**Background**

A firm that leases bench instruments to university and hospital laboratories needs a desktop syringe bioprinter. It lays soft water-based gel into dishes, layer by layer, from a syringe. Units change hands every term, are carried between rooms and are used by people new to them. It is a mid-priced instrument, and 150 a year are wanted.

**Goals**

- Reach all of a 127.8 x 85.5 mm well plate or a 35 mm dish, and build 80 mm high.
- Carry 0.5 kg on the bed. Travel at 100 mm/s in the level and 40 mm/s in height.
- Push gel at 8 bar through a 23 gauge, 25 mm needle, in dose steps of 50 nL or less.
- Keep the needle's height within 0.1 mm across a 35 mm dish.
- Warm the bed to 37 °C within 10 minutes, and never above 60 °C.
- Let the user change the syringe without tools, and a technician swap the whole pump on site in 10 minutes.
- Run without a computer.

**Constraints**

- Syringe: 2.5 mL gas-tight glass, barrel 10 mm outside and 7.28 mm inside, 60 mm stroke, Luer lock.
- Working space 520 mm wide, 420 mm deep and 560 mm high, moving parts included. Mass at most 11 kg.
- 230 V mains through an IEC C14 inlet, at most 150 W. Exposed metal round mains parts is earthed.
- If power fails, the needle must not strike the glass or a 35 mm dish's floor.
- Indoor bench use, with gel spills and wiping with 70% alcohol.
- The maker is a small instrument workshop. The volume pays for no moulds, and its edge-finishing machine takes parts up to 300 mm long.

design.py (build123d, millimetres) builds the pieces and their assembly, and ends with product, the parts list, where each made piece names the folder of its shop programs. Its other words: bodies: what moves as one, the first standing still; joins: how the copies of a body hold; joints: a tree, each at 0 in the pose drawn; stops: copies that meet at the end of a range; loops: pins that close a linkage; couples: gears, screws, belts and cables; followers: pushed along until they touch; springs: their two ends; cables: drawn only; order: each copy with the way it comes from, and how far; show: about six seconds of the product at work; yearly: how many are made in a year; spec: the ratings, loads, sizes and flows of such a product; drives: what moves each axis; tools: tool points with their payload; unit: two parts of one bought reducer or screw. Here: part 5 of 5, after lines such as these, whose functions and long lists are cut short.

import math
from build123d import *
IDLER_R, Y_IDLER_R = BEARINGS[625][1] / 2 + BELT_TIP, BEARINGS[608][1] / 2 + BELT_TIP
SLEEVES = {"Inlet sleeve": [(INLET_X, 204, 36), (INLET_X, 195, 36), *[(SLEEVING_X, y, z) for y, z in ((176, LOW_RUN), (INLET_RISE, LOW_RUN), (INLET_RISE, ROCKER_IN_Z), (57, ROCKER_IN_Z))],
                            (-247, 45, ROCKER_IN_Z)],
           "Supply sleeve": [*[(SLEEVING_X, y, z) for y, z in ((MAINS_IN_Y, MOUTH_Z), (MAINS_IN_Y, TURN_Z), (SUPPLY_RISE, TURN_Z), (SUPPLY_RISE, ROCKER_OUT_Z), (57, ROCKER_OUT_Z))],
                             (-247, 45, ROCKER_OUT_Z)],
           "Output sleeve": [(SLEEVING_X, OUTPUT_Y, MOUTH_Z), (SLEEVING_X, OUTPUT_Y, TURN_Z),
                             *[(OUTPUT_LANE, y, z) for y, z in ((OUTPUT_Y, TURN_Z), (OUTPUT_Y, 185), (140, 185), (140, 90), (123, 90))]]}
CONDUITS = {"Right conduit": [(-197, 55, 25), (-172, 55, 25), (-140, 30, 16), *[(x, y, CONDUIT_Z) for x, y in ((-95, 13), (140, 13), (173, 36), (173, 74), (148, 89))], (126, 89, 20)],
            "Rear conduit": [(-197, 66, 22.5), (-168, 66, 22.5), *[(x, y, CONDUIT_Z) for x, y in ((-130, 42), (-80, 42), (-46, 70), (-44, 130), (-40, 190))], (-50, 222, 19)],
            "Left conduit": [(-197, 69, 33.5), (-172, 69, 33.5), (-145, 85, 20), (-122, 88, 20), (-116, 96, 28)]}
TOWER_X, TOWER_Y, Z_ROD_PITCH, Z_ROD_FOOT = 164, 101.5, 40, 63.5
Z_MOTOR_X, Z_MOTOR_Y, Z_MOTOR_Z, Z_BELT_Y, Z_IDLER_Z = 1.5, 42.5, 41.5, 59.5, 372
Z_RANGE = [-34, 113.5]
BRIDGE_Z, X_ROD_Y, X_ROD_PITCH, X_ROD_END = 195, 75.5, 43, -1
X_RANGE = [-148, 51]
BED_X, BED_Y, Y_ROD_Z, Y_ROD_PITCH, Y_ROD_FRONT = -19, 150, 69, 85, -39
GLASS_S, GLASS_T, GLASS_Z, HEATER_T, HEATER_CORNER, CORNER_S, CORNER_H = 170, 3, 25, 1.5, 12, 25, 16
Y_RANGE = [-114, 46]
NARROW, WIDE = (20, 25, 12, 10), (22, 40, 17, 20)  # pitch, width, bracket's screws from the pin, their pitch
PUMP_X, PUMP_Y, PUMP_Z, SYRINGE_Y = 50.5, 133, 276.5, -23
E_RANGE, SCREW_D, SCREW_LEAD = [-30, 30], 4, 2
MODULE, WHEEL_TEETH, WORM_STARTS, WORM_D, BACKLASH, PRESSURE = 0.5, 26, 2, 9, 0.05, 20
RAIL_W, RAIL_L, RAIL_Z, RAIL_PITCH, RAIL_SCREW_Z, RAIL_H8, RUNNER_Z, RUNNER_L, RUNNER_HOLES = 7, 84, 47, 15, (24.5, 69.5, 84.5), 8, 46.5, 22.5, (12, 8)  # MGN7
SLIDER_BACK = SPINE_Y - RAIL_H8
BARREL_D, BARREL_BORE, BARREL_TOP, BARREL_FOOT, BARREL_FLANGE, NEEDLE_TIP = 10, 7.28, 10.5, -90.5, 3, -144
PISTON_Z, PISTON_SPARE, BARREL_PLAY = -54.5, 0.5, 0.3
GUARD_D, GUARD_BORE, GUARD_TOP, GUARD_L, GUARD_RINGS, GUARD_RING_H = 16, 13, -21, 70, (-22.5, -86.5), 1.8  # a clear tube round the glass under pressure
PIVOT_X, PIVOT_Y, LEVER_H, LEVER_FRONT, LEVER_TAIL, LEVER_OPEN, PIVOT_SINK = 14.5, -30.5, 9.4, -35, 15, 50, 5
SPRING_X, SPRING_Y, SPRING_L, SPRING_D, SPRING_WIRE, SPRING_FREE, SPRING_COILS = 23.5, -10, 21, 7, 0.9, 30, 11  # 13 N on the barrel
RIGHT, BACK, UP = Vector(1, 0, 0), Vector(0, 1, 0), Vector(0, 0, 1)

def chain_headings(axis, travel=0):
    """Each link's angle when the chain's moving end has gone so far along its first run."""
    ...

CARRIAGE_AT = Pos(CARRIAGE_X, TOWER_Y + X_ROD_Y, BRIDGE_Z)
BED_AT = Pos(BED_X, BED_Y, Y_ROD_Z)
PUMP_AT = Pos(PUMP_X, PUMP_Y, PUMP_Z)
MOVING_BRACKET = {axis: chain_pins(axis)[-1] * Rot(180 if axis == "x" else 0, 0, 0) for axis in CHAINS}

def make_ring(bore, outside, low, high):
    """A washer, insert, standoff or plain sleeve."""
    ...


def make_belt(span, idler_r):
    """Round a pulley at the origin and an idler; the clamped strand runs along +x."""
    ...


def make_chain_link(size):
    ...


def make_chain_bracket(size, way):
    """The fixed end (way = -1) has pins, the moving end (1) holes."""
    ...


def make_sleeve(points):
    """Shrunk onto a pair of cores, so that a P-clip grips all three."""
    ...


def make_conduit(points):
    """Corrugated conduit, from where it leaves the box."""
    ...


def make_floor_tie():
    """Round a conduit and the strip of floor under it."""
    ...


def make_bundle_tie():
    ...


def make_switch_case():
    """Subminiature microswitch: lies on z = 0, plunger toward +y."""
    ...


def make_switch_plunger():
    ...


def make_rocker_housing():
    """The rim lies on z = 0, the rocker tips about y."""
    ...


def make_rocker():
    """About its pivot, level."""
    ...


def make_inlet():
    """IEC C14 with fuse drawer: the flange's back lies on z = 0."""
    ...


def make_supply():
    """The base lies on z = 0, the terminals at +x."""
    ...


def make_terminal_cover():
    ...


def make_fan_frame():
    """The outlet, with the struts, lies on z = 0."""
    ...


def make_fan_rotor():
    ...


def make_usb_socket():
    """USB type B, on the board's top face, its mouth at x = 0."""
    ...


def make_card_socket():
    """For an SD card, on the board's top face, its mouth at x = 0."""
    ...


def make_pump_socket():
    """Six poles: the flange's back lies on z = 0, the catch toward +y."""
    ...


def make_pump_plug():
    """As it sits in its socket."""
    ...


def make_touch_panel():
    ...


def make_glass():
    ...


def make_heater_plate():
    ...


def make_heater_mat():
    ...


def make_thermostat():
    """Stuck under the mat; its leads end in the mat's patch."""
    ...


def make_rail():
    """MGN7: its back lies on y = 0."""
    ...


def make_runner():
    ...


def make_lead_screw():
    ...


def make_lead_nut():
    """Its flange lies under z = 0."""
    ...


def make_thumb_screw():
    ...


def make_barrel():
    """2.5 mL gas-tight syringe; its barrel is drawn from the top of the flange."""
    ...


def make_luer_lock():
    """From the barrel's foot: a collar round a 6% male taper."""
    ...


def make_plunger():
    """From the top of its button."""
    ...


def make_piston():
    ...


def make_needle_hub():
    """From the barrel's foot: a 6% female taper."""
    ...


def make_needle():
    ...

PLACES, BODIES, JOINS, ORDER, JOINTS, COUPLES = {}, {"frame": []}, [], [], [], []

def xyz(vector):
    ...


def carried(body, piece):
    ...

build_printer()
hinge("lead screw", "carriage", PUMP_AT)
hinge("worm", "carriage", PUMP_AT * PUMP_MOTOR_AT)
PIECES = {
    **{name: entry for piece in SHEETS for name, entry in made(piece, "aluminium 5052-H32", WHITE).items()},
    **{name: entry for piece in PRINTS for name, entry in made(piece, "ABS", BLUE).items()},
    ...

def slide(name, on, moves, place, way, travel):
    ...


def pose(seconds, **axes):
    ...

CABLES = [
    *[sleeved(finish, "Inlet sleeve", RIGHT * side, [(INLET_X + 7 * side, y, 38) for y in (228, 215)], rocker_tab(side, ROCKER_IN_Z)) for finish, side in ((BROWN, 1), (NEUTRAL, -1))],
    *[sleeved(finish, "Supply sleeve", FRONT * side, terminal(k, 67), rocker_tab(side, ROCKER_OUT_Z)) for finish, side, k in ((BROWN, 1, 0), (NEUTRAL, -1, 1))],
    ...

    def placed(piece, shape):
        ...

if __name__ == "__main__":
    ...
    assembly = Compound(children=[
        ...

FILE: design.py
        *placed("Z belt", make_belt(Z_IDLER_Z - Z_MOTOR_Z, IDLER_R)),  # Z belt
        *placed("Narrow link", make_chain_link(NARROW)),  # Narrow link
        *placed("Wide link", make_chain_link(WIDE)),  # Wide link
        *placed("Narrow fixed bracket", make_chain_bracket(NARROW, -1)),  # Narrow fixed bracket
        *placed("Narrow moving bracket", make_chain_bracket(NARROW, 1)),  # Narrow moving bracket
        *placed("Wide fixed bracket", make_chain_bracket(WIDE, -1)),  # Wide fixed bracket
        *placed("Wide moving bracket", make_chain_bracket(WIDE, 1)),  # Wide moving bracket
        *placed("Left conduit", make_conduit(CONDUITS["Left conduit"])),  # Left conduit
        *placed("Rear conduit", make_conduit(CONDUITS["Rear conduit"])),  # Rear conduit
        *placed("Right conduit", make_conduit(CONDUITS["Right conduit"])),  # Right conduit
        *placed("Inlet sleeve", make_sleeve(SLEEVES["Inlet sleeve"])),  # Inlet sleeve
        *placed("Supply sleeve", make_sleeve(SLEEVES["Supply sleeve"])),  # Supply sleeve
        *placed("Output sleeve", make_sleeve(SLEEVES["Output sleeve"])),  # Output sleeve
        *placed("Floor tie", make_floor_tie()),  # Floor tie
        *placed("Bundle tie", make_bundle_tie()),  # Bundle tie
        *placed("Switch case", make_switch_case()),  # Switch case
        *placed("Switch plunger", make_switch_plunger()),  # Switch plunger
        *placed("Rocker housing", make_rocker_housing()),  # Rocker housing
        *placed("Rocker", make_rocker()),  # Rocker
        *placed("Inlet", make_inlet()),  # Inlet
        *placed("Supply", make_supply()),  # Supply
        *placed("Terminal cover", make_terminal_cover()),  # Terminal cover
        *placed("Fan frame", make_fan_frame()),  # Fan frame
        *placed("Fan rotor", make_fan_rotor()),  # Fan rotor
        *placed("USB socket", make_usb_socket()),  # USB socket
        *placed("Card socket", make_card_socket()),  # Card socket
        *placed("Pump socket", make_pump_socket()),  # Pump socket
        *placed("Pump plug", make_pump_plug()),  # Pump plug
        *placed("Touch panel", make_touch_panel()),  # Touch panel
        *placed("Glass", make_glass()),  # Glass
        *placed("Heater plate", make_heater_plate()),  # Heater plate
        *placed("Heater mat", make_heater_mat()),  # Heater mat
        *placed("Thermostat", make_thermostat()),  # Thermostat
        *placed("Rail", make_rail()),  # Rail
        *placed("Runner", make_runner()),  # Runner
        *placed("Lead screw", make_lead_screw()),  # Lead screw

        *placed("Lead nut", make_lead_nut()),  # Lead nut
        *placed("Thumb screw", make_thumb_screw()),  # Thumb screw
        *placed("Barrel", make_barrel()),  # Barrel
        *placed("Barrel guard", make_ring(GUARD_BORE, GUARD_D, -GUARD_L, 0)),  # Barrel guard
        *placed("Guard ring", make_ring(BARREL_D, GUARD_BORE, 0, GUARD_RING_H)),  # Guard ring
        *placed("Luer lock", make_luer_lock()),  # Luer lock
        *placed("Plunger", make_plunger()),  # Plunger
        *placed("Piston", make_piston()),  # Piston
        *placed("Needle hub", make_needle_hub()),  # Needle hub
        *placed("Needle", make_needle()),  # Needle
    ])

product = {
    "name": "Desktop syringe bioprinter",
    "yearly": 150,
    "pieces": PIECES,
    "bodies": BODIES,
    "joins": JOINS,
    "joints": [slide("y", "frame", "bed", BED_AT, BACK, Y_RANGE), slide("z", "frame", "bridge", Pos(0, TOWER_Y, BRIDGE_Z), UP, Z_RANGE),
               slide("x", "bridge", "carriage", CARRIAGE_AT, RIGHT, X_RANGE), slide("e", "carriage", "plunger", PUMP_AT * Pos(0, SLIDER_BACK, RUNNER_Z), UP, E_RANGE), *JOINTS],
    # The bridge comes to rest on a bolt in each lower mount, with the needle 0.5 clear of a dish's floor. For other labware a spanner turns them from the side,
    # with the bridge on them, and their nuts lock them.
    "stops": [{"joint": joint, "at": at, "between": between} for joint, at, between in [
        ("y", Y_RANGE[0], ["Bush holder-1", "Front block-1"]), ("y", Y_RANGE[1], ["Bush holder-2", "Rear block-1"]),
        ("z", Z_RANGE[0], ["Left bridge end-1", "Z rest screw-1"]), ("z", Z_RANGE[1], ["Z stop screw-1", "Left upper mount-1"]),
        ("x", X_RANGE[0], ["Carriage-1", "X stop screw-1"]), ("x", X_RANGE[1], ["Carriage-1", "Right bridge end-1"]),
        ("e", E_RANGE[0], ["Lead nut-1", "Worm wheel-1"]), ("e", E_RANGE[1], ["Lead nut-1", "Bearing 623 inner ring-2"]),
        ("lever", 0, ["Lever-1", "Barrel-1"]), ("lever", LEVER_OPEN, ["Lever-1", "Syringe holder-1"])]],
    "loops": [{"between": [f"{axis} link {len(chain_headings(axis))}", body], "at": xyz(MOVING_BRACKET[axis].position), "axis": xyz(MOVING_BRACKET[axis].y_axis.direction)}
              for axis, body in (("x", "carriage"), ("y", "bed"), ("z", "bridge"))],
    "couples": COUPLES + [{"follows": "lead screw", "drive": "e", "ratio": -360 / SCREW_LEAD, "between": ["Lead screw-1", "Lead nut-1"], "unit": True},
                          {"follows": "worm", "drive": "lead screw", "ratio": -WHEEL_TEETH / WORM_STARTS, "between": ["Worm-1", "Worm wheel-1"]}],
    "followers": [{"joint": name, "between": [BODIES[name][0], presser], "toward": -1} for name, presser in
                  (("x switch", "Carriage-1"), ("left z switch", carried("bridge", "Guide rod")[1]), ("right z switch", carried("bridge", "Guide rod")[1]),
                   ("e switch", "Runner-1"))],
    "springs": [{"copy": "Lever spring-1", "from": ["carriage", xyz((PUMP_AT * Pos(SPRING_X, SPRING_Y, 0)).position)],
                 "to": ["lever", xyz((PUMP_AT * Pos(SPRING_X, SPRING_Y - SPRING_L, 0)).position)]}],
    # Belt axes: at 0.7 A a motor gives 0.26 N m, which is 51 N at the pulley; half of that is its working pull. Each strand is set to 15 N. Z has two motors.
    # Plunger: at 0.11 A the motor gives 13 N mm. Worm 13:1, greased, at 46 to 56%; the screw takes 0.61 to 0.81 N mm a newton; detent 3 N mm at the motor, nut drag 5 at the screw.
    #   50 N (12 bar) takes 7.6 N mm. On a blocked needle the motor stalls at 70 to 120 N: at most 9.4 MPa in the barrel's glass and 2.8 N m on the runner.
    "drives": [{"joint": "x", "by": [carried("bridge", "Axis motor case")[0], BODIES["x motor"][0]], "rated": 26, "peak": 50, "speed": 100},
               {"joint": "y", "by": [carried("frame", "Axis motor case")[0], BODIES["y motor"][0]], "rated": 26, "peak": 50, "speed": 100},
               {"joint": "z", "by": ["Z motor case-1", "Z motor shaft-1"], "rated": 52, "peak": 90, "speed": 40},
               {"joint": "e", "by": ["Pump motor caps-1", "Pump motor shaft-1"], "rated": 50, "peak": 70, "speed": 2}],
    "tools": [{"on": "Needle-1", "at": [PUMP_X, PUMP_Y + SYRINGE_Y, PUMP_Z + NEEDLE_TIP], "payload_kg": 0.01},
              {"on": "Glass-1", "at": [BED_X, BED_Y, Y_ROD_Z + GLASS_Z + GLASS_T], "payload_kg": 0.5}],
    "cables": CABLES,
    "order": ORDER,
    "show": [{"light": True, "seconds": 0.2}, pose(0.45, x=-17, z=-16), pose(0.45, x=-35, z=-32), pose(0.5, x=-70, e=-1), pose(0.5, x=-105, e=-2), pose(0.5, y=-35, e=-3), pose(0.5, y=-70, e=-4),
             pose(0.5, x=-70, e=-5), pose(0.5, x=-35, e=-6), pose(0.5, y=-35, e=-7), pose(0.5, y=0, e=-8), pose(0.45, x=-17, z=-16, e=-7.5), pose(0.45, x=0, z=0)],
    "spec": {"size": [456, 342, 396], "grams": 9000, "volts": 230, "watts": 150, "hot": {"Heater mat-1": 60, "Heater plate-1": 60},
             "flows": [{"of": "water gel", "bar": 8, "bore": 0.3, "in": [PUMP_X, PUMP_Y + SYRINGE_Y, PUMP_Z + PISTON_Z - 2], "out": [PUMP_X, PUMP_Y + SYRINGE_Y, PUMP_Z + NEEDLE_TIP + 0.5]}]},
}
